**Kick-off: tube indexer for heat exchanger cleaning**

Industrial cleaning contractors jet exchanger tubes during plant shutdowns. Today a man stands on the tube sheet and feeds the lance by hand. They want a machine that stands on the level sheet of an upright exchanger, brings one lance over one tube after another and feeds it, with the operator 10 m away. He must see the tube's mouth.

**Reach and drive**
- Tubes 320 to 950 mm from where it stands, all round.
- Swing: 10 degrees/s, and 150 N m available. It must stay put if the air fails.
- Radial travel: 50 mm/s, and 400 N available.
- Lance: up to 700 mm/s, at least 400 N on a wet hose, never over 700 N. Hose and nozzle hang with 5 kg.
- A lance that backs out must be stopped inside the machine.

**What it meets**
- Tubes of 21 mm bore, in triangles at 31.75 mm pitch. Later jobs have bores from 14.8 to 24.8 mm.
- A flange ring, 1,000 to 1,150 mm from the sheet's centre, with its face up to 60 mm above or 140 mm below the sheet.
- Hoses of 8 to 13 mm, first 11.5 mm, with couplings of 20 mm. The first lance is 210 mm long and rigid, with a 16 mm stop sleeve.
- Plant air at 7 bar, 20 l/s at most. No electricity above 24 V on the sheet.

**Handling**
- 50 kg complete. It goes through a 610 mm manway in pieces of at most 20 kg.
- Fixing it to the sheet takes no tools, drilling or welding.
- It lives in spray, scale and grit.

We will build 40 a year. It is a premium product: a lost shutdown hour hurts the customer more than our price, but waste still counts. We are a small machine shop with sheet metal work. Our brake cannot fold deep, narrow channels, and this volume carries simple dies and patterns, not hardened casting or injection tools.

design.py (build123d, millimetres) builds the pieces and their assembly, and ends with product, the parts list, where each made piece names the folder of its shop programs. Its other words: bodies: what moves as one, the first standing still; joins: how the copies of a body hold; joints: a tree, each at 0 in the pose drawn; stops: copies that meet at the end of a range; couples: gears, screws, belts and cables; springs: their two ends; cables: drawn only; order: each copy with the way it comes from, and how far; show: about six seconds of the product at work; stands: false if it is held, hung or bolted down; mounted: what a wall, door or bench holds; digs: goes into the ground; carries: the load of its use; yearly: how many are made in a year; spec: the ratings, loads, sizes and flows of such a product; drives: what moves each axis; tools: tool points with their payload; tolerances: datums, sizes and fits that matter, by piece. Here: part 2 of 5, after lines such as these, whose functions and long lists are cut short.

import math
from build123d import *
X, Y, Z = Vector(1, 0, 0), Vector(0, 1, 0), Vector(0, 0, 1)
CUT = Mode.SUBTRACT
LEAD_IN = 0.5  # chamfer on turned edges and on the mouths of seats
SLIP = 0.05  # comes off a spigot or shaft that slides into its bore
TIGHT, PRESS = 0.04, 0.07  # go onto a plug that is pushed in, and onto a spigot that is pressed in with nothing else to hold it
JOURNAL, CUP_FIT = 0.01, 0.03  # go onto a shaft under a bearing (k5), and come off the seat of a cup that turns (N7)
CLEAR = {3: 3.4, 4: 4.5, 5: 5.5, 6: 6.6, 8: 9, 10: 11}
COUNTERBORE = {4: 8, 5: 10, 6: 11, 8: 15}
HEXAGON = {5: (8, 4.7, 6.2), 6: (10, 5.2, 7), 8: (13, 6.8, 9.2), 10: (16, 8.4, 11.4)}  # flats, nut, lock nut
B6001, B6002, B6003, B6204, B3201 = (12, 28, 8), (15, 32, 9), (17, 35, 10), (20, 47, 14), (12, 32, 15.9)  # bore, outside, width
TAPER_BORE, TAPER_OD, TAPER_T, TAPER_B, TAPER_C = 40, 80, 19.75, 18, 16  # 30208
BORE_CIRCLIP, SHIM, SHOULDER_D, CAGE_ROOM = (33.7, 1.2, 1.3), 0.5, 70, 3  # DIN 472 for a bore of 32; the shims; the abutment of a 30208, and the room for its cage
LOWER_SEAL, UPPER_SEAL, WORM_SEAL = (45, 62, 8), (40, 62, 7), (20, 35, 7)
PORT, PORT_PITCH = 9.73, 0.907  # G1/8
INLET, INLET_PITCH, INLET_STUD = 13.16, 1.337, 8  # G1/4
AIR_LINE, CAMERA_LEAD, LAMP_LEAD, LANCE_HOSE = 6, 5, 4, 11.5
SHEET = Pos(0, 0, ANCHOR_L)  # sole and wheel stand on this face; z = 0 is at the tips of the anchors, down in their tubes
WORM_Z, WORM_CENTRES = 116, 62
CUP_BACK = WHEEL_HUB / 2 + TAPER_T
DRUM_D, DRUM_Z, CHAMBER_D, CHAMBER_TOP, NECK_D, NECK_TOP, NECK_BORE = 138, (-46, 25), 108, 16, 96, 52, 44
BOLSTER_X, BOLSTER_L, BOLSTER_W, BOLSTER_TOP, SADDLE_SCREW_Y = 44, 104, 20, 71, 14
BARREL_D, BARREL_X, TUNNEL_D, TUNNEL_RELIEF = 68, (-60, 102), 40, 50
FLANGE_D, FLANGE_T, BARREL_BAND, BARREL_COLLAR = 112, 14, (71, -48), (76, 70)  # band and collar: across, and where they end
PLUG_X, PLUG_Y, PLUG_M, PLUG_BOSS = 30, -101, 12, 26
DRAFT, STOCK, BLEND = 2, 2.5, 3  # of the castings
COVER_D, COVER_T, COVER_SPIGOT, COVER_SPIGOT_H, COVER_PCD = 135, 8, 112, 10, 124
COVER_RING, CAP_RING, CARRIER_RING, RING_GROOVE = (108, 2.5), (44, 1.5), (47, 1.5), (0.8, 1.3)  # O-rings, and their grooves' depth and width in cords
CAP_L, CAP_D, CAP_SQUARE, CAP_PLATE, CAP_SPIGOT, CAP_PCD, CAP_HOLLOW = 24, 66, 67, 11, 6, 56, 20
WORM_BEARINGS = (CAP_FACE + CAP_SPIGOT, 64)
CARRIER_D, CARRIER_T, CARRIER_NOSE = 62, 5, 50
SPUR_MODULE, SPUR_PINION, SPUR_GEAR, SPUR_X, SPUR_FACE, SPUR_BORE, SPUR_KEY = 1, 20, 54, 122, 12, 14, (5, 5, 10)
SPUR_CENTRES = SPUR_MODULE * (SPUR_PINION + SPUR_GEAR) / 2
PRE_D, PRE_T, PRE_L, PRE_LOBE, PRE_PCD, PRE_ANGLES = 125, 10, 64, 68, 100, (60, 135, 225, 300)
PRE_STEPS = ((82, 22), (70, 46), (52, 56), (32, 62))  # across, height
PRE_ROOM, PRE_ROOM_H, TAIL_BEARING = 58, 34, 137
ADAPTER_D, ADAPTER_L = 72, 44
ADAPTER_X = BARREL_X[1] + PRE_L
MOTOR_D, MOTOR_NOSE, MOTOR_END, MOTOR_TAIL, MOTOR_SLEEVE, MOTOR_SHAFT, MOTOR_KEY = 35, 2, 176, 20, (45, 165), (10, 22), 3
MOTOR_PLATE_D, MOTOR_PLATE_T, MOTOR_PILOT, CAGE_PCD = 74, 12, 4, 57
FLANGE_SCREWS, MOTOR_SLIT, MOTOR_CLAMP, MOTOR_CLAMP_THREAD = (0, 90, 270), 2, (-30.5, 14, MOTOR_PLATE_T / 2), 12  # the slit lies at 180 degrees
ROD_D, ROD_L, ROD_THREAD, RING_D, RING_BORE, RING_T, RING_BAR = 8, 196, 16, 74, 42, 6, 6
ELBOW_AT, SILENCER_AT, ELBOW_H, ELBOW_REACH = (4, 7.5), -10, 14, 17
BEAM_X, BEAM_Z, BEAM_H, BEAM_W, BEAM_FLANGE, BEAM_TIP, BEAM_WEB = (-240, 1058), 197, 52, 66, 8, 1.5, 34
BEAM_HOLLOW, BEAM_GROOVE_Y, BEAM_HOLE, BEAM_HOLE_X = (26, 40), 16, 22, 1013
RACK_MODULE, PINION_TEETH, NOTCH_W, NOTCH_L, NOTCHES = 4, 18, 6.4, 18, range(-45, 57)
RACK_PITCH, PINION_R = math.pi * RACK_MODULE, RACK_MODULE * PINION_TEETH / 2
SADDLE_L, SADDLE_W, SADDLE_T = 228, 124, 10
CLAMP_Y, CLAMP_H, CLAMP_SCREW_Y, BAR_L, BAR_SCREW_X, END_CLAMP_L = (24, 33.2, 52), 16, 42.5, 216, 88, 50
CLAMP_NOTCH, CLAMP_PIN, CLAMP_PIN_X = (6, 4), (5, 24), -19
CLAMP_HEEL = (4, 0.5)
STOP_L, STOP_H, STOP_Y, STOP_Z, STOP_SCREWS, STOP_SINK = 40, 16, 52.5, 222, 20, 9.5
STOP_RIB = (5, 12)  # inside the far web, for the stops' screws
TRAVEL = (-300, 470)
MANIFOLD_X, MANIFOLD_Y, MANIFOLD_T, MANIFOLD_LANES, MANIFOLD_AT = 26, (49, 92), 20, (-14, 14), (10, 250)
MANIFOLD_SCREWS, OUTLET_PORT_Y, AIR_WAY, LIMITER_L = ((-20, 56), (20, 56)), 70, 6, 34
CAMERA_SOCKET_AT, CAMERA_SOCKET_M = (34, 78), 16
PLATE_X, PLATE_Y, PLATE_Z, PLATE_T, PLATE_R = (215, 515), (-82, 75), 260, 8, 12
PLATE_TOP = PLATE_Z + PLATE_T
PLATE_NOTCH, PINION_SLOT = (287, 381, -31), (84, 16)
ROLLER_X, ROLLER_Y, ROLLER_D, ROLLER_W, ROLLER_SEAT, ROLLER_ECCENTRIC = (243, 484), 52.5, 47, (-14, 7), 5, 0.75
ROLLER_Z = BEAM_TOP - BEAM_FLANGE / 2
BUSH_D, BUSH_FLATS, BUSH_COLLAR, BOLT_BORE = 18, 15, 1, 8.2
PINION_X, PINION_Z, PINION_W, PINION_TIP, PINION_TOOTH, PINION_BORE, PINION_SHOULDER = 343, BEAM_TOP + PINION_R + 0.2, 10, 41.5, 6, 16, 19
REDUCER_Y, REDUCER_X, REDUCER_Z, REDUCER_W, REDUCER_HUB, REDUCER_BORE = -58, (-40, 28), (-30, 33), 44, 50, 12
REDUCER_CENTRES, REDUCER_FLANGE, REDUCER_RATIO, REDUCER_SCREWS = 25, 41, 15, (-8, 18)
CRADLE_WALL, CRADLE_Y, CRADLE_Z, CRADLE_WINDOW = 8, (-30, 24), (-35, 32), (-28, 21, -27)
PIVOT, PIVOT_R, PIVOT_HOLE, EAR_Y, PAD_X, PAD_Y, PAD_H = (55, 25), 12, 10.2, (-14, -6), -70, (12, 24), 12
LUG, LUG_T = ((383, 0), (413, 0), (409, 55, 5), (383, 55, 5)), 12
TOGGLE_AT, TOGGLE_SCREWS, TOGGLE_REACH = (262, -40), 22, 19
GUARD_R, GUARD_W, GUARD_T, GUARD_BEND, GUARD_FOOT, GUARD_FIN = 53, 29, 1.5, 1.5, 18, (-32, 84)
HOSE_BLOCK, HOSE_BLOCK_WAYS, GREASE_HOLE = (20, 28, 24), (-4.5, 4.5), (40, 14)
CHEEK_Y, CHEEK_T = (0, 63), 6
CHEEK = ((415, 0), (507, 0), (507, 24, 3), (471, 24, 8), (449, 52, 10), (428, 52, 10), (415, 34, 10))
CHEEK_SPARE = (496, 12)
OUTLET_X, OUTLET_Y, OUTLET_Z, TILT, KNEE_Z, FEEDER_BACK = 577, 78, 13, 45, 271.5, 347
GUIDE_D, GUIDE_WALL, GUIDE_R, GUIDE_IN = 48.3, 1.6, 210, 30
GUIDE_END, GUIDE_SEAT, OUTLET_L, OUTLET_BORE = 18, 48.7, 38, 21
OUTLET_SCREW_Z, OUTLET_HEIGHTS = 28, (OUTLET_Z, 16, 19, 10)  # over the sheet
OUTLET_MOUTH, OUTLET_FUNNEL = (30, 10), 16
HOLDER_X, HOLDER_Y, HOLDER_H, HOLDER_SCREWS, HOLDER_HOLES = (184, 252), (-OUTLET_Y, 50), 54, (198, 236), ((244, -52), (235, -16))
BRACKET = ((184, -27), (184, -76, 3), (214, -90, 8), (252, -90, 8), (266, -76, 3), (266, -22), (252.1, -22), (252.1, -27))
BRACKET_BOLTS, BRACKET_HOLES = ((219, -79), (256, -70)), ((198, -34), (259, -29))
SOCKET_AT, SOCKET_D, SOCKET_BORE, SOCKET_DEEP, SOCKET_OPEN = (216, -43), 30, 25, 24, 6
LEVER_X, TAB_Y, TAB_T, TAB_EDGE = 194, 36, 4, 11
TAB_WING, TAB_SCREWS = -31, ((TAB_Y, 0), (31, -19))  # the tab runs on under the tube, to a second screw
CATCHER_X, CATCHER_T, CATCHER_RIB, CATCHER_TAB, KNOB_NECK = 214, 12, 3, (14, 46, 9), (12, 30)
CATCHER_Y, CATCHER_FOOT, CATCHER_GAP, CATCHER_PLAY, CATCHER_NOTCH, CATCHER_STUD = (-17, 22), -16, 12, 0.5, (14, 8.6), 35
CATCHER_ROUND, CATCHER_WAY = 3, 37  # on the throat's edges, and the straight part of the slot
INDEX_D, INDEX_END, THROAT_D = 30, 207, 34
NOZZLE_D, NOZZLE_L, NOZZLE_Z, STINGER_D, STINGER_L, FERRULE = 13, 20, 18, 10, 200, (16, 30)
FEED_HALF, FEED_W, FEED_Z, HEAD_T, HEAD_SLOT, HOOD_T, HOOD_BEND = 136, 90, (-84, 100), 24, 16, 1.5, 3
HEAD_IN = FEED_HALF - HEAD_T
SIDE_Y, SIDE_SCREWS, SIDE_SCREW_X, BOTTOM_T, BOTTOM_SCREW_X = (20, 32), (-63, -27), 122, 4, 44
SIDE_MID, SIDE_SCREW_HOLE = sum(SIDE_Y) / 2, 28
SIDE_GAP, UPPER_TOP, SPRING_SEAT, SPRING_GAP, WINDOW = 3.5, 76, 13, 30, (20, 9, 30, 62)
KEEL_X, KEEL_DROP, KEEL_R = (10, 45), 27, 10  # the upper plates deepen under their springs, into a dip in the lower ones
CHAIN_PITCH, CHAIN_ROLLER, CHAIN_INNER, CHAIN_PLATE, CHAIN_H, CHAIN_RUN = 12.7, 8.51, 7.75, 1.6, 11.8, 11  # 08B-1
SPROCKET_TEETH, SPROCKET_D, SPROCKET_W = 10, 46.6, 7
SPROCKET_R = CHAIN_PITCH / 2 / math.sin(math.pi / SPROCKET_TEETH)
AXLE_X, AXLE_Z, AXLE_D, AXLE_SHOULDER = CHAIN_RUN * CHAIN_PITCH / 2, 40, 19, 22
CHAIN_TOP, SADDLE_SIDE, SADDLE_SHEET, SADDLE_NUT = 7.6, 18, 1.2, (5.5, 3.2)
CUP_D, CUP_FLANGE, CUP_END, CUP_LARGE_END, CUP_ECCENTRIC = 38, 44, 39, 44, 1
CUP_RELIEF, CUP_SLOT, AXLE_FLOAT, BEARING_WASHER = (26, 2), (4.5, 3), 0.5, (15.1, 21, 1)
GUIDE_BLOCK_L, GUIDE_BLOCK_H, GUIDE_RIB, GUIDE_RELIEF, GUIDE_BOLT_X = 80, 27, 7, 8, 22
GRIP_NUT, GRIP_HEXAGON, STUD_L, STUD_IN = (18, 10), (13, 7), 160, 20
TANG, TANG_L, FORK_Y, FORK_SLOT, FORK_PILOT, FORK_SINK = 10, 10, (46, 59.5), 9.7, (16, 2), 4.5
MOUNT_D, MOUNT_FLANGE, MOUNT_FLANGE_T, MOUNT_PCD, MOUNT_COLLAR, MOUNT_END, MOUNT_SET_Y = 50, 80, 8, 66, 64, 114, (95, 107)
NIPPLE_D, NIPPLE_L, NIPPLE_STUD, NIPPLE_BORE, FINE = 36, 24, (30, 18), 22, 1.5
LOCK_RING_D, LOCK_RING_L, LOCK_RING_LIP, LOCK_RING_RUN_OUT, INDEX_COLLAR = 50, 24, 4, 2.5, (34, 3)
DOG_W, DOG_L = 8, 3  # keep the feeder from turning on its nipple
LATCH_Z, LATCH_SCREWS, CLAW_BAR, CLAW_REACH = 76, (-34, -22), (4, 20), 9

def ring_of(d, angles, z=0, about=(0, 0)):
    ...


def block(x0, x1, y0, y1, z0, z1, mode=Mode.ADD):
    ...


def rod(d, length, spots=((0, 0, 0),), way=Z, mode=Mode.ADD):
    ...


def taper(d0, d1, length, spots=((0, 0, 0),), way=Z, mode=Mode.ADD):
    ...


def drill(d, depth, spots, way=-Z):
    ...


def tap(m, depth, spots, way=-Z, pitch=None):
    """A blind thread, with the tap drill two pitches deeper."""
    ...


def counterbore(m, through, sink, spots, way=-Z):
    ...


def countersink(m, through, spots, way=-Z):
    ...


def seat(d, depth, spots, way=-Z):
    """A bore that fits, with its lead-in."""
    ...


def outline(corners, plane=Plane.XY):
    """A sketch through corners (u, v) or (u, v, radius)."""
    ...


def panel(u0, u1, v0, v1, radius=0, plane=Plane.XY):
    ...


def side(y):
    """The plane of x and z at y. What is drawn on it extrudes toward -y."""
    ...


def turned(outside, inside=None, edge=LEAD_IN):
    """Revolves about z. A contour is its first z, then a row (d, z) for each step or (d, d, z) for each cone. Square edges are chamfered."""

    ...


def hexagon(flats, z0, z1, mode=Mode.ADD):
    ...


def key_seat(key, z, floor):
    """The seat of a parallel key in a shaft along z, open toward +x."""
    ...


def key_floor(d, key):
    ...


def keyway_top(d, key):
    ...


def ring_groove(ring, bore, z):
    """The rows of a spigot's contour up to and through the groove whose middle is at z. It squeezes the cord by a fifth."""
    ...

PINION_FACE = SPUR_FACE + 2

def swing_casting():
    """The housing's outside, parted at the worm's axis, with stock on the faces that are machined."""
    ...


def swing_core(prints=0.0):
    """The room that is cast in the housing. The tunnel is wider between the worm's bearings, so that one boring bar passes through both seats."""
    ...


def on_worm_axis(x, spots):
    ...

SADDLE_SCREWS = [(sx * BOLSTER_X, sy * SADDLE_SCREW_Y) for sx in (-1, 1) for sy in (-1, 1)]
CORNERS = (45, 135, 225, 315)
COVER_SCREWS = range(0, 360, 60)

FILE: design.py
def make_swing_housing():
    body, core = swing_casting(), swing_core()
    with BuildPart() as housing:
        add(body)
        add(core, mode=CUT)
        drill(2 * BOLSTER_L, STOCK, [(0, 0, BOLSTER_TOP)], Z)
        drill(DRUM_D + 4, STOCK, [(0, 0, DRUM_Z[0])])
        drill(FLANGE_D + 4, 2 * STOCK, [(BARREL_X[1], -WORM_CENTRES, 0)], X)
        drill(PLUG_BOSS + 2, STOCK, [(PLUG_X, PLUG_Y, 0)], -Y)
        seat(COVER_SPIGOT, COVER_SPIGOT_H + 1, [(0, 0, DRUM_Z[0])], Z)
        drill(TAPER_OD - CUP_FIT, CUP_BACK, [(0, 0, 0)], Z)
        drill(SHOULDER_D, CUP_BACK + CAGE_ROOM, [(0, 0, 0)], Z)
        drill(UPPER_SEAL[1], CUP_BACK + CAGE_ROOM + UPPER_SEAL[2], [(0, 0, 0)], Z)
        drill(NECK_BORE, NECK_TOP, [(0, 0, 0)], Z)
        drill(CAP_D + 4, CAP_L, [(BARREL_X[0], -WORM_CENTRES, 0)], -X)
        seat(B6204[1], BARREL_X[1] - BARREL_X[0], [(BARREL_X[0], -WORM_CENTRES, 0)], X)
        seat(CARRIER_NOSE, BARREL_X[1] - WORM_BEARINGS[1] - B6204[2] - 1, [(BARREL_X[1], -WORM_CENTRES, 0)], -X)
        tap(5, 11, ring_of(COVER_PCD, COVER_SCREWS, DRUM_Z[0]), Z)
        tap(5, 13, on_worm_axis(BARREL_X[0], ring_of(CAP_PCD, CORNERS)), X)
        drill(6, FLANGE_T + 2, on_worm_axis(BARREL_X[1], ring_of(PRE_PCD, PRE_ANGLES)), -X)
        tap(8, 18, [(x, y, BOLSTER_TOP) for x, y in SADDLE_SCREWS])
        drill(PLUG_M, -PLUG_Y - WORM_CENTRES, [(PLUG_X, PLUG_Y, 0)], Y)
    return housing.part


def make_grease_plug():
    with BuildPart() as plug:
        turned([-12, (PLUG_M, 0), (17, 3)])
        hexagon(6, -4, 3, CUT)
    return plug.part


COVER_RING_Z, CAP_RING_Z, CARRIER_RING_Z = DRUM_Z[0] + 5, 2.75, -5
COVER_FACE, LOWER_SEAL_Z = DRUM_Z[0] - SHIM, DRUM_Z[0] - 4


def make_bottom_cover():
    """The cup's back stands free inside its shoulder, for a puller."""
    back = DRUM_Z[0] - COVER_T
    with BuildPart() as cover:
        turned([back, (COVER_D, COVER_FACE), *ring_groove(COVER_RING, COVER_SPIGOT, COVER_RING_Z), (COVER_SPIGOT - SLIP, DRUM_Z[0] + COVER_SPIGOT_H), (TAPER_OD + 14, TAPER_C - CUP_BACK)],
               [back, (LOWER_SEAL[0] + 3, LOWER_SEAL_Z), (LOWER_SEAL[1], -CUP_BACK - CAGE_ROOM), (SHOULDER_D, -CUP_BACK), (TAPER_OD - CUP_FIT, TAPER_C - CUP_BACK)])
        drill(CLEAR[5], COVER_T, ring_of(COVER_PCD, COVER_SCREWS, back), Z)
    return cover.part


def flange_shim(outside, spigot, screws):
    with BuildPart() as shim:
        rod(outside, SHIM)
        drill(spigot + 0.5, SHIM, [(0, 0, 0)], Z)
        drill(CLEAR[5], SHIM, screws, Z)
    return shim.part


def make_cup_shim():
    """Lies under the cover's flange. Its thickness is picked before the worm goes in, so that the taper bearings are lightly preloaded."""
    return flange_shim(COVER_D, COVER_SPIGOT, ring_of(COVER_PCD, COVER_SCREWS))


def make_worm_shim():
    """Lies under the end cap. Its thickness is picked to take the play out of the worm's bearings."""
    return flange_shim(CAP_D, B6204[1], ring_of(CAP_PCD, CORNERS))


def make_end_cap():
    """It bears on z = 0."""
    with BuildPart() as cap:
        extrude(panel(-CAP_SQUARE / 2, CAP_SQUARE / 2, -CAP_SQUARE / 2, CAP_SQUARE / 2, 14, Plane.XY.offset(-CAP_L)), CAP_PLATE)
        turned([-CAP_L + 1, (CAP_D, 0), *ring_groove(CAP_RING, B6204[1], CAP_RING_Z), (B6204[1] - SLIP, CAP_SPIGOT - LEAD_IN), (B6204[1] - SLIP, B6204[1] - 1, CAP_SPIGOT)], edge=0)
        drill(B6204[1] - 7, CAP_HOLLOW, [(0, 0, CAP_SPIGOT)])
        counterbore(5, CAP_L, 5, ring_of(CAP_PCD, CORNERS, -CAP_L), Z)
    return cap.part


SEAL_FLOOR = 1  # from the housing's flange


def make_seal_carrier():
    nose = WORM_BEARINGS[1] + B6204[2] - BARREL_X[1]
    with BuildPart() as carrier:
        turned([nose, (B6204[1] - 1, nose + 3), *ring_groove(CARRIER_RING, CARRIER_NOSE, CARRIER_RING_Z), (CARRIER_NOSE - SLIP, 0), (CARRIER_D - SLIP, CARRIER_T)],
               [nose, (B6204[1] - 7, SEAL_FLOOR - WORM_SEAL[2] - 2), (WORM_SEAL[1], SEAL_FLOOR), (WORM_SEAL[0] + 4, CARRIER_T)])
    return carrier.part


def pre_casting(stock=0.0):
    lean = math.tan(math.radians(DRAFT))
    steps, z = [(0, -stock), (PRE_D / 2 + stock * lean, -stock), (PRE_D / 2 - PRE_T * lean, PRE_T, 2)], PRE_T
    for d, top in PRE_STEPS:
        steps += [(d / 2 + (top - z) * lean, z, 2.5), (d / 2, top, 2.5)]
        z = top
    with BuildPart() as body:
        revolve(outline(steps + [(0, z)], Plane.XZ), Axis.Z)
        taper(PRE_LOBE + 2 * lean * (PRE_L + stock), PRE_LOBE - 2 * lean * stock, PRE_L + 2 * stock, [(SPUR_CENTRES, 0, -stock)])
        fillet([edge for edge in body.edges(Select.NEW) if edge.center().Z > 1], BLEND - 1)
        for spot in ring_of(PRE_STEPS[1][0] - 5, (110, 180, 250), PRE_T):
            revolve(outline([(0, 0), (7.5, 0), (6.5, 32, 3), (0, 32)], Plane(spot, X, -Y)), Axis(spot, Z))  # ribs
            fillet(body.edges(Select.NEW), BLEND - 1)
    return body.part


def pre_core(prints):
    """The gear's room as it is cast."""
    lean, room, top = math.tan(math.radians(DRAFT)), PRE_ROOM / 2 - STOCK, PRE_ROOM_H - STOCK
    with BuildPart() as core:
        revolve(outline([(0, -prints), (room - prints * lean, -prints), (room, -STOCK), (room - top * lean, top, 4), (0, top)], Plane.XZ), Axis.Z)
    return core.part


def make_pre_stage_housing():
    """Its gears are packed with grease, and its flange is set on with sealant."""
    body = pre_casting()
    with BuildPart() as housing:
        add(body)
        seat(CARRIER_D, CARRIER_T, [(0, 0, 0)], Z)
        drill(PRE_ROOM, PRE_ROOM_H, [(0, 0, 0)], Z)
        drill(B6001[1], TAIL_BEARING + B6001[2] + 1 - BARREL_X[1], [(0, 0, 0)], Z)
        seat(B6003[1], PRE_L - 18, [(SPUR_CENTRES, 0, PRE_L)])
        tap(5, 11, ring_of(CAGE_PCD, FLANGE_SCREWS, PRE_L, (SPUR_CENTRES, 0)))
        counterbore(6, PRE_T, 6, ring_of(PRE_PCD, PRE_ANGLES, PRE_T))
    return housing.part


def make_motor_adapter():
    nose = SPUR_X + PINION_FACE + B6003[2] - ADAPTER_X
    with BuildPart() as adapter:
        turned([nose, (B6003[1] - SLIP, 0), (ADAPTER_D, ADAPTER_L)], [nose, (29, ADAPTER_L - MOTOR_PILOT - B6003[2]), (B6003[1], ADAPTER_L)])
        drill(CLEAR[5], ADAPTER_L, ring_of(CAGE_PCD, FLANGE_SCREWS), Z)
    return adapter.part


# Indexing motor and its cage


def make_motor_plate():
    """A slit clamp: its screw squeezes the motor's nose all round, against a shoulder, and holds 20 N m. It is tightened on the bench, before the flange screws."""
    x, head, z = MOTOR_CLAMP
    with BuildPart() as plate:
        turned([-MOTOR_PILOT, (B6003[1] - SLIP, 0), (MOTOR_PLATE_D, MOTOR_PLATE_T)], [-MOTOR_PILOT, (29, MOTOR_NOSE), (MOTOR_D, MOTOR_PLATE_T)])
        drill(CLEAR[5], MOTOR_PLATE_T, ring_of(CAGE_PCD, FLANGE_SCREWS), Z)
        countersink(5, MOTOR_PLATE_T, ring_of(CAGE_PCD, CORNERS), Z)
        block(-MOTOR_PLATE_D, 0, -MOTOR_SLIT / 2, MOTOR_SLIT / 2, -MOTOR_PILOT, MOTOR_PLATE_T, CUT)
        drill(COUNTERBORE[4], MOTOR_PLATE_D / 2, [MOTOR_CLAMP], Y)
        drill(CLEAR[4], head, [MOTOR_CLAMP], -Y)
        tap(4, MOTOR_CLAMP_THREAD, [(x, 0, z)], -Y)
    return plate.part


def make_guard_rod():
    with BuildPart() as bar:
        rod(ROD_D, ROD_L)
        tap(5, ROD_THREAD, [(0, 0, 0)], Z)
        tap(5, ROD_THREAD, [(0, 0, ROD_L)])
    return bar.part


def make_guard_ring():
    with BuildPart() as ring:
        with BuildSketch():
            Circle(RING_D / 2)
            Circle(RING_BORE / 2, mode=CUT)
            Rectangle(RING_BORE + 2, RING_BAR, rotation=45)
        extrude(amount=RING_T)
        countersink(5, RING_T, ring_of(CAGE_PCD, CORNERS, RING_T))
    return ring.part


MOTOR_PORTS = [(ELBOW_AT[0], -ELBOW_AT[1]), (ELBOW_AT[0], ELBOW_AT[1]), (SILENCER_AT, 0)]


def make_air_motor_case():
    d, end = MOTOR_D, MOTOR_END
    with BuildPart() as case:
        turned([MOTOR_NOSE, (d - SLIP, MOTOR_SLEEVE[0]), (d - 2, MOTOR_SLEEVE[1]), (d - SLIP, end)], [MOTOR_NOSE, (MOTOR_SHAFT[0] + 0.1, MOTOR_NOSE + 8), (d - 10, end - MOTOR_TAIL), (0, end)])
        drill(PORT, 9, [(x, y, end) for x, y in MOTOR_PORTS])
    return case.part


def motor_rotor(d, nose, end, shaft, key):
    """The output shaft with its key, and what turns inside the case as far as end."""
    with BuildPart() as rotor:
        turned([nose - shaft[1], (shaft[0] - 0.02, nose + 8.1), (d - 10.2, end - 0.1)])
        block(0, shaft[0] / 2 + 0.4 * key, -key / 2, key / 2, nose - shaft[1] + 4, nose - 1.5)
    return rotor.part


def make_motor_sleeve():
    with BuildPart() as sleeve:
        turned([MOTOR_SLEEVE[0], (MOTOR_D + 0.4, MOTOR_SLEEVE[1])], [MOTOR_SLEEVE[0], (MOTOR_D - 2, MOTOR_SLEEVE[1])], edge=0)
    return sleeve.part


def make_elbow():
    with BuildPart() as elbow:
        turned([-6, (PORT, 0), (12, 6), (AIR_LINE + 5, ELBOW_H + AIR_LINE / 2 + 3)])
        hexagon(12, 0, 5)
        rod(AIR_LINE + 4.5, ELBOW_REACH, [(0, 0, ELBOW_H)], X)
        drill(AIR_LINE, ELBOW_REACH, [(0, 0, ELBOW_H)], X)
        drill(AIR_LINE - 1, ELBOW_H + 6, [(0, 0, -6)], Z)
    return elbow.part


def silencer(port, flats, length):
    with BuildPart() as cone:
        turned([-6, (port, 0), (flats - 1, 4), (flats - 1, flats / 2, length)])
        hexagon(flats, 0, 4)
        drill(port - 4.7, 12, [(0, 0, -6)], Z)
    return cone.part


def make_air_plug():
    with BuildPart() as plug:
        turned([-INLET_STUD, (INLET, 0), (12, 12), (9.5, 16), (12, 19), (12, 10, 21), (10, 26)], edge=0)
        hexagon(17, 0, 6)
        drill(7.8, 26 + INLET_STUD, [(0, 0, 26)])
    return plug.part


def make_pressure_limiter():
    with BuildPart() as limiter:
        turned([-INLET_STUD, (INLET, 0)])
        hexagon(17, 0, LIMITER_L)
        drill(INLET, INLET_STUD + 2, [(0, 0, LIMITER_L)])
        drill(AIR_WAY, LIMITER_L + INLET_STUD, [(0, 0, LIMITER_L)])
    return limiter.part


def manifold(end):
    """It bears on z = 0. Each inlet on the far face leads to an outlet on the top."""
    inlets = [(x, MANIFOLD_Y[1], MANIFOLD_T / 2) for x in MANIFOLD_LANES]
    with BuildPart() as body:
        extrude(panel(-MANIFOLD_X, end, *MANIFOLD_Y, 4), MANIFOLD_T)
        tap(INLET, INLET_STUD + 2.5, inlets, -Y, INLET_PITCH)
        drill(AIR_WAY, MANIFOLD_Y[1] - OUTLET_PORT_Y, inlets, -Y)
        tap(PORT, 8, [(x, OUTLET_PORT_Y, MANIFOLD_T) for x in MANIFOLD_LANES], -Z, PORT_PITCH)
        counterbore(5, MANIFOLD_T, 5, [(x, y, MANIFOLD_T) for x, y in MANIFOLD_SCREWS])
    return body.part


def make_carriage_manifold():
    return manifold(MANIFOLD_X)


def make_arm_manifold():
    blank = manifold(CAMERA_SOCKET_AT[0] + CAMERA_SOCKET_M / 2 + 4)
    with BuildPart() as body:
        add(blank)
        drill(CAMERA_SOCKET_M, MANIFOLD_T, [(*CAMERA_SOCKET_AT, 0)], Z)
    return body.part


def make_camera_socket():
    """Its flange bears on z = 0, and the lead is moulded into its tail."""
    with BuildPart() as socket:
        turned([-MANIFOLD_T - 6, (8, -15), (CAMERA_SOCKET_M, 0), (20, 4)], [-MANIFOLD_T - 6, (CAMERA_LEAD, -16), (0, -5), (12, 4)])
        rod(8.4, 8.5, [(0, 0, -5)])
    return socket.part


# Beam and its clamps


def make_saddle():
    with BuildPart() as saddle:
        extrude(panel(-SADDLE_L / 2, SADDLE_L / 2, -SADDLE_W / 2, SADDLE_W / 2, 12), SADDLE_T)
        countersink(8, SADDLE_T, [(x, y, SADDLE_T) for x, y in SADDLE_SCREWS])
        drill(CLEAR[8], SADDLE_T, [(sx * BAR_SCREW_X, sy * CLAMP_SCREW_Y, 0) for sx in (-1, 1) for sy in (-1, 1)], Z)
        drill(5, SADDLE_T, [(MANIFOLD_AT[0] + x, y, 0) for x, y in MANIFOLD_SCREWS], Z)
    return saddle.part


def clamp(length, screws):
    """It rocks on its heel, so that its lip draws the beam's flange down; y is measured from the beam's middle."""
    lip, heel, back = CLAMP_Y
    with BuildPart() as bar:
        block(-length / 2, length / 2, back - CLAMP_HEEL[0], back, 0, CLAMP_H)
        block(-length / 2, length / 2, heel, back, CLAMP_HEEL[1], CLAMP_H)
        block(-length / 2, length / 2, lip, heel, BEAM_FLANGE - 0.03, CLAMP_H)
        drill(8, CLAMP_H, [(x, CLAMP_SCREW_Y, 0) for x in screws], Z)
    return bar.part


def make_clamp_bar():
    blank, (wide, high) = clamp(BAR_L, (-BAR_SCREW_X, BAR_SCREW_X)), CLAMP_NOTCH
    with BuildPart() as bar:
        add(blank)
        for x in (-BAR_SCREW_X, BAR_SCREW_X):  # drains
            block(x - wide / 2, x + wide / 2, CLAMP_Y[2] - CLAMP_HEEL[0], CLAMP_Y[2], 0, high, CUT)
    return bar.part


def make_end_clamp():
    """A pin keeps it from turning with its screw."""
    blank = clamp(END_CLAMP_L, (0,))
    with BuildPart() as bar:
        add(blank)
        drill(CLAMP_PIN[0], CLAMP_H, [(CLAMP_PIN_X, CLAMP_SCREW_Y, 0)], Z)
    return bar.part


def beam_section():
    flank = (BEAM_FLANGE - BEAM_TIP) / 2
    low = [(BEAM_W / 2 - flank, 0), (BEAM_W / 2, flank), (BEAM_W / 2, flank + BEAM_TIP), (BEAM_W / 2 - flank, BEAM_FLANGE), (BEAM_WEB / 2, BEAM_FLANGE, 2)]
    half = low + [(y, BEAM_H - z, *r) for y, z, *r in low[::-1]]
    half += [(BEAM_GROOVE_Y + 2, BEAM_H), (BEAM_GROOVE_Y + 1, BEAM_H - 1), (BEAM_GROOVE_Y - 1, BEAM_H - 1), (BEAM_GROOVE_Y - 2, BEAM_H)]
    wide, high = BEAM_HOLLOW
    low, top, rib = (BEAM_H - high) / 2, (BEAM_H + high) / 2, [STOP_Z - BEAM_Z + s * STOP_RIB[1] / 2 for s in (-1, 1)]
    hollow = [(-wide / 2, top, 2), (-wide / 2, low, 2), (wide / 2, low, 2), (wide / 2, rib[0], 2), (wide / 2 - STOP_RIB[0], rib[0], 2), (wide / 2 - STOP_RIB[0], rib[1], 2), (wide / 2, rib[1], 2), (wide / 2, top, 2)]
    return outline(half + [(-y, *rest) for y, *rest in half[::-1]], Plane.YZ) - outline(hollow, Plane.YZ)


STOP_X = (ROLLER_X[0] + TRAVEL[0] - HEXAGON[8][0] / 2 - STOP_L / 2, ROLLER_X[1] + TRAVEL[1] + HEXAGON[8][0] / 2 + STOP_L / 2)
STOP_HOLES = [x + s * STOP_SCREWS / 2 for x in STOP_X for s in (-1, 1)]


def make_beam():
    """x is measured from the swing axis."""
    section = Pos(BEAM_X[0], 0, 0) * beam_section()
    with BuildPart() as beam:
        extrude(section, BEAM_X[1] - BEAM_X[0], dir=X)
        with BuildSketch(Plane.XY.offset(BEAM_H)):
            with Locations(*[(PINION_X + k * RACK_PITCH, 0) for k in NOTCHES]):
                SlotOverall(NOTCH_L, NOTCH_W, rotation=90)
        extrude(amount=-BEAM_FLANGE, mode=CUT)
        drill(BEAM_HOLE, BEAM_WEB, [(BEAM_HOLE_X, -BEAM_WEB / 2, BEAM_H / 2)], Y)
        drill(6, BEAM_WEB / 2, [(x, BEAM_WEB / 2, STOP_Z - BEAM_Z) for x in STOP_HOLES], -Y)
    return beam.part


def make_end_stop():
    with BuildPart() as stop:
        block(-STOP_L / 2, STOP_L / 2, -STOP_H / 2, STOP_H / 2, 0, STOP_Y - BEAM_WEB / 2)
        counterbore(6, STOP_Y, STOP_SINK, [(s * STOP_SCREWS / 2, 0, STOP_Y - BEAM_WEB / 2) for s in (-1, 1)])
    return stop.part


# Carriage; the welded plates are drawn at their x along the beam

KNEE = Vector(OUTLET_X, OUTLET_Y, KNEE_Z)
FEEDER = SHEET * Pos(KNEE) * Rot(0, TILT, 0) * Pos(-FEEDER_BACK, 0, 0)
ROLLERS = [(x, s * ROLLER_Y) for s in (-1, 1) for x in ROLLER_X]
ROLLER_SCREWS = [(x + ROLLER_ECCENTRIC * (y < 0), y) for x, y in ROLLERS]
TOGGLE_HOLES = [(TOGGLE_AT[0], TOGGLE_AT[1] + s * TOGGLE_SCREWS / 2) for s in (-1, 1)]
GUARD_HOLES = [(PINION_X + s * (GUARD_R + GUARD_FOOT - 7.5), 0) for s in (-1, 1)]
GUARD_FLOOR = PLATE_TOP - PINION_Z


def place(where, *point):
    return (where * Pos(*point)).position


def make_carriage_plate():
    (x0, x1), (y0, y1), (n0, n1, deep) = PLATE_X, PLATE_Y, PLATE_NOTCH
    with BuildPart() as plate:
        extrude(outline([(x0, y0, PLATE_R), (n0, y0, 2), (n0, deep, 2), (n1, deep, 2), (n1, y0, 2), (x1, y0, PLATE_R), (x1, y1, PLATE_R), (x0, y1, PLATE_R)]), PLATE_T)
        extrude(panel(PINION_X - PINION_SLOT[0] / 2, PINION_X + PINION_SLOT[0] / 2, -PINION_SLOT[1] / 2, PINION_SLOT[1] / 2, 2), PLATE_T, mode=CUT)
        countersink(8, PLATE_T, [(x, y, PLATE_T) for x, y in ROLLER_SCREWS])
        drill(5, PLATE_T, [(x, y, PLATE_T) for x, y in TOGGLE_HOLES + GUARD_HOLES])
        drill(5, PLATE_T, [(MANIFOLD_AT[1] + x, y, PLATE_T) for x, y in MANIFOLD_SCREWS])
    return plate.part


def make_pivot_lug():
    with BuildPart() as lug:
        extrude(outline(LUG), LUG_T)
        drill(PIVOT_HOLE, LUG_T, [(PINION_X + PIVOT[0], PIVOT[1] - GUARD_FLOOR, LUG_T)])
    return lug.part


def make_cheek():
    """Both are welded on with the tilt bracket bolted between them, as their jig."""
    bolts = [place(FEEDER, x, 0, z) - SHEET.position for x, z in BRACKET_BOLTS]
    with BuildPart() as cheek:
        extrude(outline(CHEEK), CHEEK_T)
        drill(CLEAR[8], CHEEK_T, [(p.X, p.Z - PLATE_TOP, 0) for p in bolts] + [(*CHEEK_SPARE, 0)], Z)
    return cheek.part


ROLLER_BACK = ROLLER_SEAT - B3201[2]  # the bearing's lower face


def make_roller():
    groove, _, wide = BORE_CIRCLIP
    root = 2 * ROLLER_Y - BEAM_W
    flank = (ROLLER_D - root) / 2
    with BuildPart() as roller:
        turned([ROLLER_W[0], (ROLLER_D, -BEAM_TIP / 2 - flank), (ROLLER_D, root, -BEAM_TIP / 2), (root, BEAM_TIP / 2), (root, ROLLER_D, BEAM_TIP / 2 + flank), (ROLLER_D, ROLLER_W[1])],
               [ROLLER_W[0], (B3201[1] - PRESS, ROLLER_BACK - wide), (groove, ROLLER_BACK), (B3201[1] - PRESS, ROLLER_SEAT), (B3201[1] - 5, ROLLER_W[1])])
    return roller.part


BUSH_H = PLATE_Z - ROLLER_Z - ROLLER_SEAT


def make_roller_bush():
    with BuildPart() as bush:
        turned([0.3 - B3201[2], (B3201[0] - 0.02, 0), (BUSH_D, BUSH_H)])
        drill(BOLT_BORE, BUSH_H + B3201[2], [(0, 0, BUSH_H)])
    return bush.part


def make_eccentric_bush():
    """Its hexagon stands 8 clear between roller and plate, for a standard open-end spanner."""
    with BuildPart() as bush:
        turned([0.3 - B3201[2], (B3201[0] - 0.02, 0), (BUSH_D, BUSH_COLLAR)])
        hexagon(BUSH_FLATS, BUSH_COLLAR, BUSH_H)
        drill(BOLT_BORE, BUSH_H + B3201[2], [(ROLLER_ECCENTRIC, 0, BUSH_H)])
    return bush.part


REDUCER_HOLES = [(x, math.copysign(12, x), z) for x in REDUCER_X for z in REDUCER_SCREWS]
REDUCER_KEY, REDUCER_KEY_AT, PINION_KEY = (4, 4, 32), 6, (5, 5, 16)


def make_reducer_case():
    (x0, x1), (z0, z1), worm = REDUCER_X, REDUCER_Z, -REDUCER_CENTRES
    with BuildPart() as case:
        extrude(panel(x0, x1, z0, z1, 8, side(REDUCER_W / 2)), REDUCER_W)
        rod(39, REDUCER_HUB, [(0, -REDUCER_HUB / 2, 0)], Y)
        rod(7, 2, [(x, -REDUCER_W / 2, z) for x, z, _ in ring_of(48, (105, 180, 255))], -Y)  # heads of the cover's screws
        rod(MOTOR_PLATE_D, REDUCER_FLANGE - z1, [(worm, 0, z1)])
        drill(40, 20, [(0, -10, 0)], Y)
        drill(20.1, REDUCER_HUB, [(0, -REDUCER_HUB / 2, 0)], Y)
        drill(16.1, REDUCER_FLANGE + 22, [(worm, 0, REDUCER_FLANGE)])
        seat(B6003[1], MOTOR_PILOT + 0.5, [(worm, 0, REDUCER_FLANGE)])
        drill(5, REDUCER_FLANGE - z1 + 2, ring_of(CAGE_PCD, CORNERS, REDUCER_FLANGE, (worm, 0)))
        for x, y, z in REDUCER_HOLES:
            drill(5, 9, [(x, y, z)], X if x < 0 else -X)
    return case.part


def make_reducer_worm():
    top = REDUCER_FLANGE - MOTOR_PILOT - 1
    with BuildPart() as worm:
        turned([-21.9, (16, -14), (14, 14), (16, top)], [-21.9, (0, top - 16), (MOTOR_SHAFT[0], top)])
        block(0, MOTOR_SHAFT[0] / 2 + 1.4, -MOTOR_KEY / 2, MOTOR_KEY / 2, top - 16, top, CUT)
    return worm.part


def make_reducer_wheel():
    with BuildPart() as wheel:
        turned([-REDUCER_HUB / 2 - 0.2, (20, -9.9), (2 * REDUCER_CENTRES - 14.2, 9.9), (20, REDUCER_HUB / 2 + 0.2)], [-REDUCER_HUB / 2 - 0.2, (REDUCER_BORE, REDUCER_HUB / 2 + 0.2)])
        block(0, keyway_top(REDUCER_BORE, REDUCER_KEY), -REDUCER_KEY[0] / 2, REDUCER_KEY[0] / 2, -REDUCER_HUB, REDUCER_HUB, CUT)
    return wheel.part


def make_cradle():
    (x0, x1), (z0, z1), (y0, y1) = REDUCER_X, CRADLE_Z, CRADLE_Y
    left, right = x0 - CRADLE_WALL, x1 + CRADLE_WALL
    with BuildPart() as cradle:
        extrude(panel(left, right, z0, z1, 0, side(y1)), y1 - y0)
        ear = [(x1, -10), (right, -10), (right, 6, 6.5), (PIVOT[0] + PIVOT_R, PIVOT[1] - PIVOT_R, 9), (PIVOT[0] + PIVOT_R, z1 + 4, 9), (right + 8, z1 + 4, 6), (right + 2, z1, 6.5), (x1, z1)]
        extrude(outline(ear, side(EAR_Y[1])), EAR_Y[1] - EAR_Y[0])
        pad = [(x0, -30), (left, -30), (left, GUARD_FLOOR, 6.5), (PAD_X, GUARD_FLOOR), (PAD_X, GUARD_FLOOR + PAD_H, 3), (left, GUARD_FLOOR + PAD_H, 6.5), (left, 10), (x0, 10)]
        extrude(outline(pad, side(PAD_Y[1])), PAD_Y[1] - PAD_Y[0])
        extrude(panel(x0, x1, REDUCER_Z[0], 2 * z1, 7, side(y1)), y1 + REDUCER_W / 2, mode=CUT)
        extrude(panel(*CRADLE_WINDOW, 2 * z1, 6.5, side(y1)), y1 - y0, mode=CUT)
        drill(PIVOT_HOLE, 8, [(PIVOT[0], EAR_Y[0], PIVOT[1])], Y)
        for x, y, z in REDUCER_HOLES:
            drill(CLEAR[5], CRADLE_WALL, [(x, y, z)], -X if x < 0 else X)
    return cradle.part


PINION_SEAT = -REDUCER_Y - PINION_W / 2  # from the reducer's middle
PINION_KEY_AT = PINION_SEAT + PINION_W - PINION_KEY[2] / 2 - 1


def make_pinion_shaft():
    hub = REDUCER_HUB / 2 + 0.2
    with BuildPart() as shaft:
        turned([0.4 - hub, (REDUCER_BORE - 0.02, hub), (PINION_SHOULDER, PINION_SEAT), (PINION_BORE - 0.02, PINION_SEAT + PINION_W - 0.3)])
        key_seat(REDUCER_KEY, REDUCER_KEY_AT, key_floor(REDUCER_BORE, REDUCER_KEY))
        key_seat(PINION_KEY, PINION_KEY_AT, key_floor(PINION_BORE, PINION_KEY))
        tap(5, 12, [(0, 0, 0.4 - hub)], Z)
        tap(5, 12, [(0, 0, PINION_SEAT + PINION_W - 0.3)])
    return shaft.part


def make_pinion():
    """Its flanks are involutes of the pitch circle, which bear on the edges of the beam's notches."""

    def flank(r, mid, s):
        lean = math.acos(PINION_R / r)
        return Vector(r, 0).rotate(Axis.Z, mid + s * math.degrees(PINION_TOOTH / 2 / PINION_R - math.tan(lean) + lean))

    with BuildPart() as pinion:
        with BuildSketch():
            with BuildLine():
                for k in range(PINION_TEETH):
                    mid, step = 360 * k / PINION_TEETH, 360 / PINION_TEETH
                    for s in (-1, 1):
                        ThreePointArc(*[flank(r, mid, s) for r in (PINION_R, (PINION_R + PINION_TIP) / 2, PINION_TIP)])
                    Line(flank(PINION_TIP, mid, -1), flank(PINION_TIP, mid, 1))
                    ThreePointArc(flank(PINION_R, mid, 1), Vector(PINION_R - 3, 0).rotate(Axis.Z, mid + step / 2), flank(PINION_R, mid + step, -1))
            make_face()
        extrude(amount=PINION_W)
        seat(PINION_BORE, PINION_W, [(0, 0, PINION_W)])
        block(0, keyway_top(PINION_BORE, PINION_KEY), -PINION_KEY[0] / 2, PINION_KEY[0] / 2, 0, PINION_W, CUT)
    return pinion.part


def make_toggle_clamp():
    with BuildPart() as clamp:
        extrude(panel(-9, 9, -TOGGLE_SCREWS / 2 - 6, TOGGLE_SCREWS / 2 + 6, 3), 2)
        extrude(outline([(-9, 1), (7, 1), (2, 22), (-2, 42, 4), (-16, 42, 4), (-16, 30)], side(4)), 8)
        extrude(outline([(-8, 24), (TOGGLE_REACH + 5, 24, 2), (TOGGLE_REACH + 5, 32, 2), (-8, 34)], side(3.5)), 7)
        extrude(outline([(-18, 34, 3), (-4, 38, 3), (-9, 52), (-15, 62), (-24, 62), (-24, 48)], side(3)), 6)
        rod(5, 11, [(-9, -5.5, 28), (-10, -5.5, 39), (-17, -5.5, 50)], Y)
        rod(5, 22, [(TOGGLE_REACH, 0, PAD_H + 4)])
        taper(10, 8, 7, [(TOGGLE_REACH, 0, PAD_H)])
        drill(CLEAR[5], 2, [(0, s * TOGGLE_SCREWS / 2, 2) for s in (-1, 1)])
    return clamp.part


def make_toggle_grip():
    with BuildPart() as grip:
        extrude(outline([(-25, 62, 2), (-14, 62, 2), (-12, 86, 5), (-27, 90, 6)], side(5)), 10)
        extrude(outline([(-24, 64), (-24, 59), (-26, 44, 1), (-31, 44, 2), (-30, 64)], side(3)), 6)  # release catch
    return grip.part

def guard_arch(inset, radius):
    r = GUARD_R - inset
    flat = r * math.tan(math.pi / 8)
    return [(r, flat, radius), (flat, r, radius), (-flat, r, radius), (-r, flat, radius)]


def make_guard_band():
    big, foot, inner = GUARD_BEND + GUARD_T, GUARD_R + GUARD_FOOT, GUARD_R - GUARD_T
    outside = [(foot, GUARD_FLOOR + GUARD_T), (GUARD_R, GUARD_FLOOR + GUARD_T, GUARD_BEND), *guard_arch(0, big), (-GUARD_R, GUARD_FLOOR + GUARD_T, GUARD_BEND), (-foot, GUARD_FLOOR + GUARD_T)]
    inside = [(foot, GUARD_FLOOR), (inner, GUARD_FLOOR, big), *guard_arch(GUARD_T, GUARD_BEND), (-inner, GUARD_FLOOR, big), (-foot, GUARD_FLOOR)]
    with BuildPart() as band:
        extrude(outline(outside + inside[::-1], side(GUARD_W / 2)), GUARD_W)
        drill(CLEAR[5], GUARD_T, [(x - PINION_X, y, GUARD_FLOOR) for x, y in GUARD_HOLES], Z)
    return band.part


def make_guard_front():
    low = GUARD_FLOOR + 0.5
    with BuildPart() as wall:
        extrude(outline([(GUARD_R, low), *guard_arch(0, 3), (-GUARD_R, low), (-14, low), (-14, 19, 13), (14, 19, 13), (14, low)]), GUARD_T)
        drill(5, GUARD_T, [(*GREASE_HOLE, 0)], Z)
    return wall.part


HOSE_BLOCK_SCREWS = [(GUARD_FIN[0] - HOSE_BLOCK[0] / 2, GUARD_FIN[1] - z) for z in (6, 18)]


def make_guard_back():
    low, (right, top, _, _), (x, z) = GUARD_FLOOR + 0.5, guard_arch(0, 3), GUARD_FIN
    with BuildPart() as wall:
        extrude(outline([(GUARD_R, low), right, top, (8, GUARD_R, 6), (x + 2, z, 3), (-GUARD_R, z, 3), (-GUARD_R, low)]), 2 * GUARD_T)
        drill(CLEAR[4], 2 * GUARD_T, [(x, z, 0) for x, z in HOSE_BLOCK_SCREWS], Z)
    return wall.part


def make_hose_block():
    """Holds the traverse motor's two lines. It bears on z = 0."""
    thick, long, high = HOSE_BLOCK
    with BuildPart() as holder:
        extrude(panel(-thick / 2, thick / 2, -high, 0, 2), long)
        tap(4, 11, [(0, z - GUARD_FIN[1], 0) for _, z in HOSE_BLOCK_SCREWS], Z)
        drill(AIR_LINE + 0.5, high, [(x, 0, long - 7) for x in HOSE_BLOCK_WAYS], -Y)
        drill(4, 2, [(thick / 2, 6 - high, long / 2)], -X)
        taper(4, 0, 1.2, [(thick / 2 - 2, 6 - high, long / 2)], -X, CUT)
    return holder.part


# Holder and guide tube

BRACKET_Y = (CHEEK_Y[0] - OUTLET_Y, CHEEK_Y[1] - OUTLET_Y)
HOLDER_BOLT_Z = -HOLDER_H / 2 - 16
CATCHER_SLOT = CATCHER_T + 2 * CATCHER_PLAY


def make_tilt_bracket():
    with BuildPart() as bracket:
        extrude(outline(BRACKET, side(BRACKET_Y[1])), BRACKET_Y[1] - BRACKET_Y[0])
        for y, way in zip(BRACKET_Y, (Y, -Y)):
            tap(8, 17, [(x, y, z) for x, z in BRACKET_BOLTS], way)
        drill(CLEAR[8], 30, [(x, sum(BRACKET_Y) / 2, -HOLDER_H / 2) for x in HOLDER_SCREWS])
        drill(COUNTERBORE[8], 50, [(x, sum(BRACKET_Y) / 2, HOLDER_BOLT_Z) for x in HOLDER_SCREWS])
        drill(6, 10, [(x, BRACKET_Y[0], z) for x, z in BRACKET_HOLES], Y)
    return bracket.part


def make_holder_block():
    (x0, x1), (y0, y1), top = HOLDER_X, HOLDER_Y, HOLDER_H / 2
    with BuildPart() as holder:
        extrude(panel(x0, x1, y0, y1, 2, Plane.XY.offset(-top)), HOLDER_H)
        with BuildSketch(Plane.XY.offset(top)):
            with Locations((CATCHER_X, sum(CATCHER_Y) / 2)):
                SlotCenterToCenter(CATCHER_WAY, CATCHER_SLOT, rotation=90)
        extrude(amount=CATCHER_FOOT - 1 - top, mode=CUT)
        seat(INDEX_D, CATCHER_X - x0, [(x0, 0, 0)], X)
        drill(THROAT_D, x1 - CATCHER_X, [(x1, 0, 0)], -X)
        seat(GUIDE_SEAT, GUIDE_IN, [(x1, 0, 0)], -X)
        seat(SOCKET_D, SOCKET_DEEP, [(*SOCKET_AT, top)])
        drill(5, 4, [(x, y, top) for x, y in HOLDER_HOLES])
        taper(10, 5, 2.5, [(*HOLDER_HOLES[1], top)], -Z, CUT)
        tap(8, 17, [(x, sum(BRACKET_Y) / 2, -top) for x in HOLDER_SCREWS], Z)
        tap(8, 15, [(x1, y, z) for y, z in TAB_SCREWS], -X)
        drill(8, y1, [(CATCHER_X, y1, 0)], -Y)
        drill(8, -y0, [(LEVER_X, y0, 0)], Y)
        drill(CLEAR[8], -y0 - INDEX_D / 2 - 18, [(LEVER_X, y0, 0)], Y)
    return holder.part


def make_socket_bush():
    """Takes the stem of the second camera."""
    with BuildPart() as bush:
        turned([0.5 - SOCKET_DEEP, (SOCKET_D + PRESS, 0), (46, 3), (34, 6), (37, 10)], [0.5 - SOCKET_DEEP, (SOCKET_BORE, 10)])
        block(-SOCKET_D, SOCKET_D, SOCKET_OPEN, SOCKET_D, -LEAD_IN, 10, CUT)
    return bush.part


GUIDE_TANGENT = GUIDE_R * math.tan(math.radians(90 - TILT) / 2)
GUIDE_LEGS = (FEEDER_BACK - HOLDER_X[1] + GUIDE_IN - GUIDE_TANGENT, KNEE_Z - GUIDE_END - GUIDE_TANGENT)


def make_guide_tube():
    """It starts at the origin, along x."""
    with BuildPart() as tube:
        with BuildLine(Plane.XZ):
            first = Line((0, 0), (GUIDE_LEGS[0], 0))
            bend = JernArc(first @ 1, (1, 0), GUIDE_R, TILT - 90)
            leg = Line(bend @ 1, bend @ 1 + (bend % 1) * GUIDE_LEGS[1])
        with BuildSketch(Plane.YZ):
            Circle(GUIDE_D / 2)
            Circle(GUIDE_D / 2 - GUIDE_WALL, mode=CUT)
        sweep()
        drill(CLEAR[4], GUIDE_D, [leg @ 1 - (leg % 1) * (OUTLET_SCREW_Z - GUIDE_END)], Y)
    return tube.part


def make_guide_tab():
    """It is welded to the tube all along its hollow edge, and takes what the lance bends the tube with."""
    with BuildPart() as tab:
        extrude(outline([(0, 14), (12, 14), (TAB_Y + TAB_EDGE, 10, 8), (TAB_SCREWS[1][0] + TAB_EDGE + 1, TAB_WING, 8), (0, TAB_WING, 2)]), TAB_T)
        drill(GUIDE_SEAT, TAB_T, [(0, 0, 0)], Z)
        drill(CLEAR[8], TAB_T, [(*at, 0) for at in TAB_SCREWS], Z)
    return tab.part


def make_outlet_bush():
    """Its cones lead the nozzle in from above, and the stop sleeve back from below. Each quarter turn brings another hole to the screw, and sets another height."""
    bore, d = GUIDE_D - 2 * GUIDE_WALL, GUIDE_D - 2 * GUIDE_WALL - 0.5
    with BuildPart() as bush:
        turned([0, (d, OUTLET_L)], [0, (OUTLET_MOUTH[0], OUTLET_BORE, OUTLET_MOUTH[1]), (OUTLET_BORE, OUTLET_L - OUTLET_FUNNEL), (OUTLET_BORE, bore - 2.5, OUTLET_L)])
        for high, way in zip(OUTLET_HEIGHTS, (Y, X, -Y, -X)):
            tap(4, 6, [way * d / 2 + Z * (OUTLET_SCREW_Z - high)], -way)
    return bush.part


INDEX_START = FEED_HALF + NIPPLE_L


def make_indexing_piece():
    dogs = INDEX_START - DOG_L + 0.2
    with BuildPart() as piece:
        turned([dogs, (INDEX_COLLAR[0], INDEX_START + INDEX_COLLAR[1]), (INDEX_D - SLIP, LEVER_X - 4.5), (INDEX_D - 3, LEVER_X + 4.5), (INDEX_D - SLIP, INDEX_END)], [dogs, (NIPPLE_BORE - 1, INDEX_END)])
        for s in (-1, 1):
            block(-INDEX_D, INDEX_D, s * (DOG_W / 2 - SLIP), s * INDEX_D, dogs, INDEX_START, CUT)
    return piece.part


def make_hose_catcher():
    """A fork that drops over the hose, and is drawn out by its tab to let nozzle, sleeve or coupling pass. There is one for each size of hose. The knob's stud enters its notch."""
    (near, far), (start, end, high), (floor, wide), top, foot = CATCHER_Y, CATCHER_TAB, CATCHER_NOTCH, HOLDER_H / 2, CATCHER_FOOT
    head = [(far, top), (end, top, 1), (end, top + high, 3), (start, top + high, 3), (start, top + CATCHER_RIB, 2), (near, top + CATCHER_RIB, 1)]
    with BuildPart() as catcher:
        with BuildSketch():
            add(outline([(near, foot, 3), (far, foot, 3), (far, -wide / 2), (floor, -wide / 2, 1), (floor, wide / 2, 1), (far, wide / 2), *head]))
            with Locations((0, foot)):
                SlotOverall(NIPPLE_BORE - 2 * foot, CATCHER_GAP, rotation=90, mode=CUT)
        extrude(amount=CATCHER_T)
        rims = catcher.edges().filter_by(Plane.XY).filter_by_position(Axis.X, -CATCHER_GAP / 2 - 0.01, CATCHER_GAP / 2 + 0.01)
        fillet(rims.filter_by_position(Axis.Y, foot + 1, NIPPLE_BORE / 2 + 1), CATCHER_ROUND)
    return catcher.part


def make_nozzle():
    with BuildPart() as nozzle:
        turned([0, (6, NOZZLE_D, 6), (NOZZLE_D, NOZZLE_L)], [0, (1.2, 8), (4, NOZZLE_L - 10), (STINGER_D, NOZZLE_L)])
    return nozzle.part


def make_stinger():
    with BuildPart() as pipe:
        turned([0, (STINGER_D, STINGER_L - FERRULE[1]), (FERRULE[0], STINGER_L)], [0, (4, STINGER_L - 20), (LANCE_HOSE, STINGER_L)])
    return pipe.part


# Feeder


def make_head_block():
    """Its inner face lies on x = 0."""
    with BuildPart() as head:
        extrude(panel(-FEED_W / 2, FEED_W / 2, FEED_Z[0], FEED_Z[1] - HOOD_T, 4, Plane.YZ), HEAD_T)
        for s in (-1, 1):
            block(0, HEAD_SLOT, s * (SIDE_Y[0] - 0.2), s * SIDE_Y[1], *FEED_Z, CUT)
            countersink(6, SIDE_SCREW_HOLE, [(SIDE_SCREW_X - HEAD_IN, s * FEED_W / 2, z) for z in SIDE_SCREWS], -s * Y)
            taper(CLEAR[6], 0, 2, [(SIDE_SCREW_X - HEAD_IN, s * (FEED_W / 2 - SIDE_SCREW_HOLE), z) for z in SIDE_SCREWS], -s * Y, CUT)
        drill(NIPPLE_STUD[0], HEAD_T, [(0, 0, 0)], X)
        tap(4, 11, [(HEAD_T, 0, LATCH_Z + z) for z in LATCH_SCREWS], -X)
    return head.part


SIDE_HALF = HEAD_IN + HEAD_SLOT - 0.2
SIDE_T = SIDE_Y[1] - SIDE_Y[0]
SIDE_LOW = FEED_Z[0] + BOTTOM_T
CUP_X = (-AXLE_X - CUP_ECCENTRIC, AXLE_X)
THIRDS = (0, 120, 240)
MOUNT_STUDS = ring_of(MOUNT_PCD, THIRDS, 0, (AXLE_X, -AXLE_Z))


def side_plate_holes(s, thick, edge):
    """Bearing seats, guide bolts, greasing windows, and the screw that locks the adjusting housing. s is -1 below the hose."""
    seat(CUP_D, thick, [(x, s * AXLE_Z, thick) for x in CUP_X])
    drill(CLEAR[5], thick, [(x, s * AXLE_Z, thick) for x in (-GUIDE_BOLT_X, GUIDE_BOLT_X)])
    for x in (-WINDOW[2], WINDOW[2]):
        extrude(panel(x - WINDOW[0] / 2, x + WINDOW[0] / 2, s * WINDOW[3] - WINDOW[1] / 2, s * WINDOW[3] + WINDOW[1] / 2, 4.4), thick, mode=CUT)
    drill(5, abs(edge) - AXLE_Z, [(CUP_X[0], edge, thick / 2)], -s * Y)


def side_plate_outline(back, edge):
    """From its straight back to the edge that faces the other plate."""
    half = [(SIDE_HALF, back), (SIDE_HALF, edge), (KEEL_X[1], edge, KEEL_R), (KEEL_X[0], edge - KEEL_DROP, KEEL_R)]
    return outline(half + [(-x, *rest) for x, *rest in half[::-1]])


STUD_SEAT = -SIDE_GAP - KEEL_DROP


def make_lower_plate():
    with BuildPart() as plate:
        extrude(side_plate_outline(SIDE_LOW, -SIDE_GAP), SIDE_T)
        side_plate_holes(-1, SIDE_T, SIDE_LOW)
        drill(6, SIDE_T, [(s * SIDE_SCREW_X, z, 0) for s in (-1, 1) for z in SIDE_SCREWS] + MOUNT_STUDS, Z)
        tap(6, STUD_IN, [(0, STUD_SEAT, SIDE_T / 2)], -Y)
        tap(4, 10, [(s * BOTTOM_SCREW_X, SIDE_LOW, SIDE_T / 2) for s in (-1, 1)], Y)
    return plate.part


UPPER_T = SIDE_T - 0.2


def make_upper_plate():
    """The keel makes it 36.5 deep under the spring, where a coupling under one sprocket bends it with 78 N m."""
    with BuildPart() as plate:
        extrude(side_plate_outline(UPPER_TOP, SIDE_GAP), UPPER_T)
        extrude(panel(-SPRING_GAP / 2, SPRING_GAP / 2, SPRING_SEAT, 2 * UPPER_TOP, 3.2), UPPER_T, mode=CUT)
        side_plate_holes(1, UPPER_T, UPPER_TOP)
        drill(CLEAR[6], SPRING_SEAT + KEEL_DROP, [(0, SPRING_SEAT, UPPER_T / 2)], -Y)
    return plate.part


BOTTOM_SCREWS = [(sx * BOTTOM_SCREW_X, sy * SIDE_MID) for sx in (-1, 1) for sy in (-1, 1)]


def make_bottom_plate():
    wide = FEED_W / 2 - HOOD_T - 0.5
    with BuildPart() as plate:
        extrude(panel(0.3 - HEAD_IN, HEAD_IN - 0.3, -wide, wide, 2), BOTTOM_T)
        countersink(4, BOTTOM_T, [(x, y, 0) for x, y in BOTTOM_SCREWS], Z)
    return plate.part


def sprocket():
    pins = ring_of(2 * SPROCKET_R, [90 + 360 * k / SPROCKET_TEETH for k in range(SPROCKET_TEETH)])
    bed = CHAIN_ROLLER / 2 + 0.08
    with BuildSketch(Plane.XY.offset(-SPROCKET_W / 2)) as teeth:
        with BuildLine():
            for a, b in zip(pins, pins[1:] + pins[:1]):
                a, b = Vector(a), Vector(b)
                out, along = (a + b).normalized(), (b - a).normalized()
                rise = SPROCKET_D / 2 - ((a + b) / 2).length
                tip = math.sqrt((CHAIN_PITCH - bed) ** 2 - rise**2)
                left, right = b - along * tip + out * rise, a + along * tip + out * rise
                RadiusArc(a + along * bed, left, bed - CHAIN_PITCH)
                Line(left, right)
                RadiusArc(right, b - along * bed, bed - CHAIN_PITCH)
                ThreePointArc(b - along * bed, b - b.normalized() * bed, b + along.rotate(Axis.Z, 360 / SPROCKET_TEETH) * bed)
        make_face()
    return teeth.sketch


def axle(end):
    with BuildPart() as shaft:
        turned([-AXLE_SHOULDER - B6002[2], (B6002[0] + JOURNAL, -AXLE_SHOULDER), (AXLE_D, AXLE_SHOULDER), (B6002[0] + JOURNAL, end)])
        extrude(sprocket(), SPROCKET_W)
    return shaft.part


def make_idle_axle():
    return axle(AXLE_SHOULDER + B6002[2])


TANG_ROOT = FORK_Y[0] - 0.5


def make_driven_axle():
    blank = axle(TANG_ROOT + TANG_L)
    with BuildPart() as shaft:
        add(blank)
        for s in (-1, 1):
            block(-AXLE_D, AXLE_D, s * TANG / 2, s * AXLE_D, TANG_ROOT, TANG_ROOT + TANG_L, CUT)
    return shaft.part


CUP_IN = SIDE_Y[0] - 2
JOURNAL_END = AXLE_SHOULDER + B6002[2]
CUP_FLOOR = JOURNAL_END + AXLE_FLOAT / 2


def make_small_housing():
    """z is measured from the chain's middle. It is bonded in with retaining compound, as a press fit would close its thin seat."""
    with BuildPart() as cup:
        turned([CUP_IN, (CUP_FLANGE, SIDE_Y[0]), (CUP_D - SLIP, CUP_END)], [CUP_IN, (B6002[1], CUP_FLOOR), (CUP_RELIEF[0], CUP_FLOOR + CUP_RELIEF[1]), (0, CUP_END)])
    return cup.part


def make_large_housing():
    with BuildPart() as cup:
        turned([CUP_IN, (CUP_FLANGE, SIDE_Y[0]), (CUP_D - SLIP, CUP_LARGE_END)], [CUP_IN, (B6002[1], CUP_FLOOR + BEARING_WASHER[2] + B6002[2]), (CUP_RELIEF[0], CUP_LARGE_END)])
    return cup.part


def make_adjusting_housing():
    """Turned by its slot, its eccentric seat takes up the chain's slack."""
    with BuildPart() as cup:
        turned([CUP_IN, (CUP_FLANGE, SIDE_Y[0]), (CUP_D - SLIP, CUP_END)])
        seat(B6002[1], CUP_FLOOR - CUP_IN, [(CUP_ECCENTRIC, 0, CUP_IN)], Z)
        drill(*CUP_RELIEF, [(CUP_ECCENTRIC, 0, CUP_FLOOR)], Z)
        block(-CUP_D, CUP_D, -CUP_SLOT[0] / 2, CUP_SLOT[0] / 2, CUP_END - CUP_SLOT[1], CUP_END, CUT)
    return cup.part


def chain_links():
    """Each link's middle and heading, with +y outward; the sprockets' axes lie on x."""
    top = [Vector(CHAIN_PITCH * k - AXLE_X, SPROCKET_R) for k in range(CHAIN_RUN)]
    wrap = [Vector(AXLE_X, 0) + Vector(0, SPROCKET_R).rotate(Axis.Z, -360 * k / SPROCKET_TEETH) for k in range(SPROCKET_TEETH // 2)]
    pins = top + wrap + [-p for p in top + wrap]
    return [Location((p + q) / 2, (0, 0, math.degrees(math.atan2(q.Y - p.Y, q.X - p.X)))) for p, q in zip(pins, pins[1:] + pins[:1])]


BLOCK_SEATS = [link * Pos(0, CHAIN_TOP) * Rot(-90, 0, 0) for link in chain_links()[1::2]]
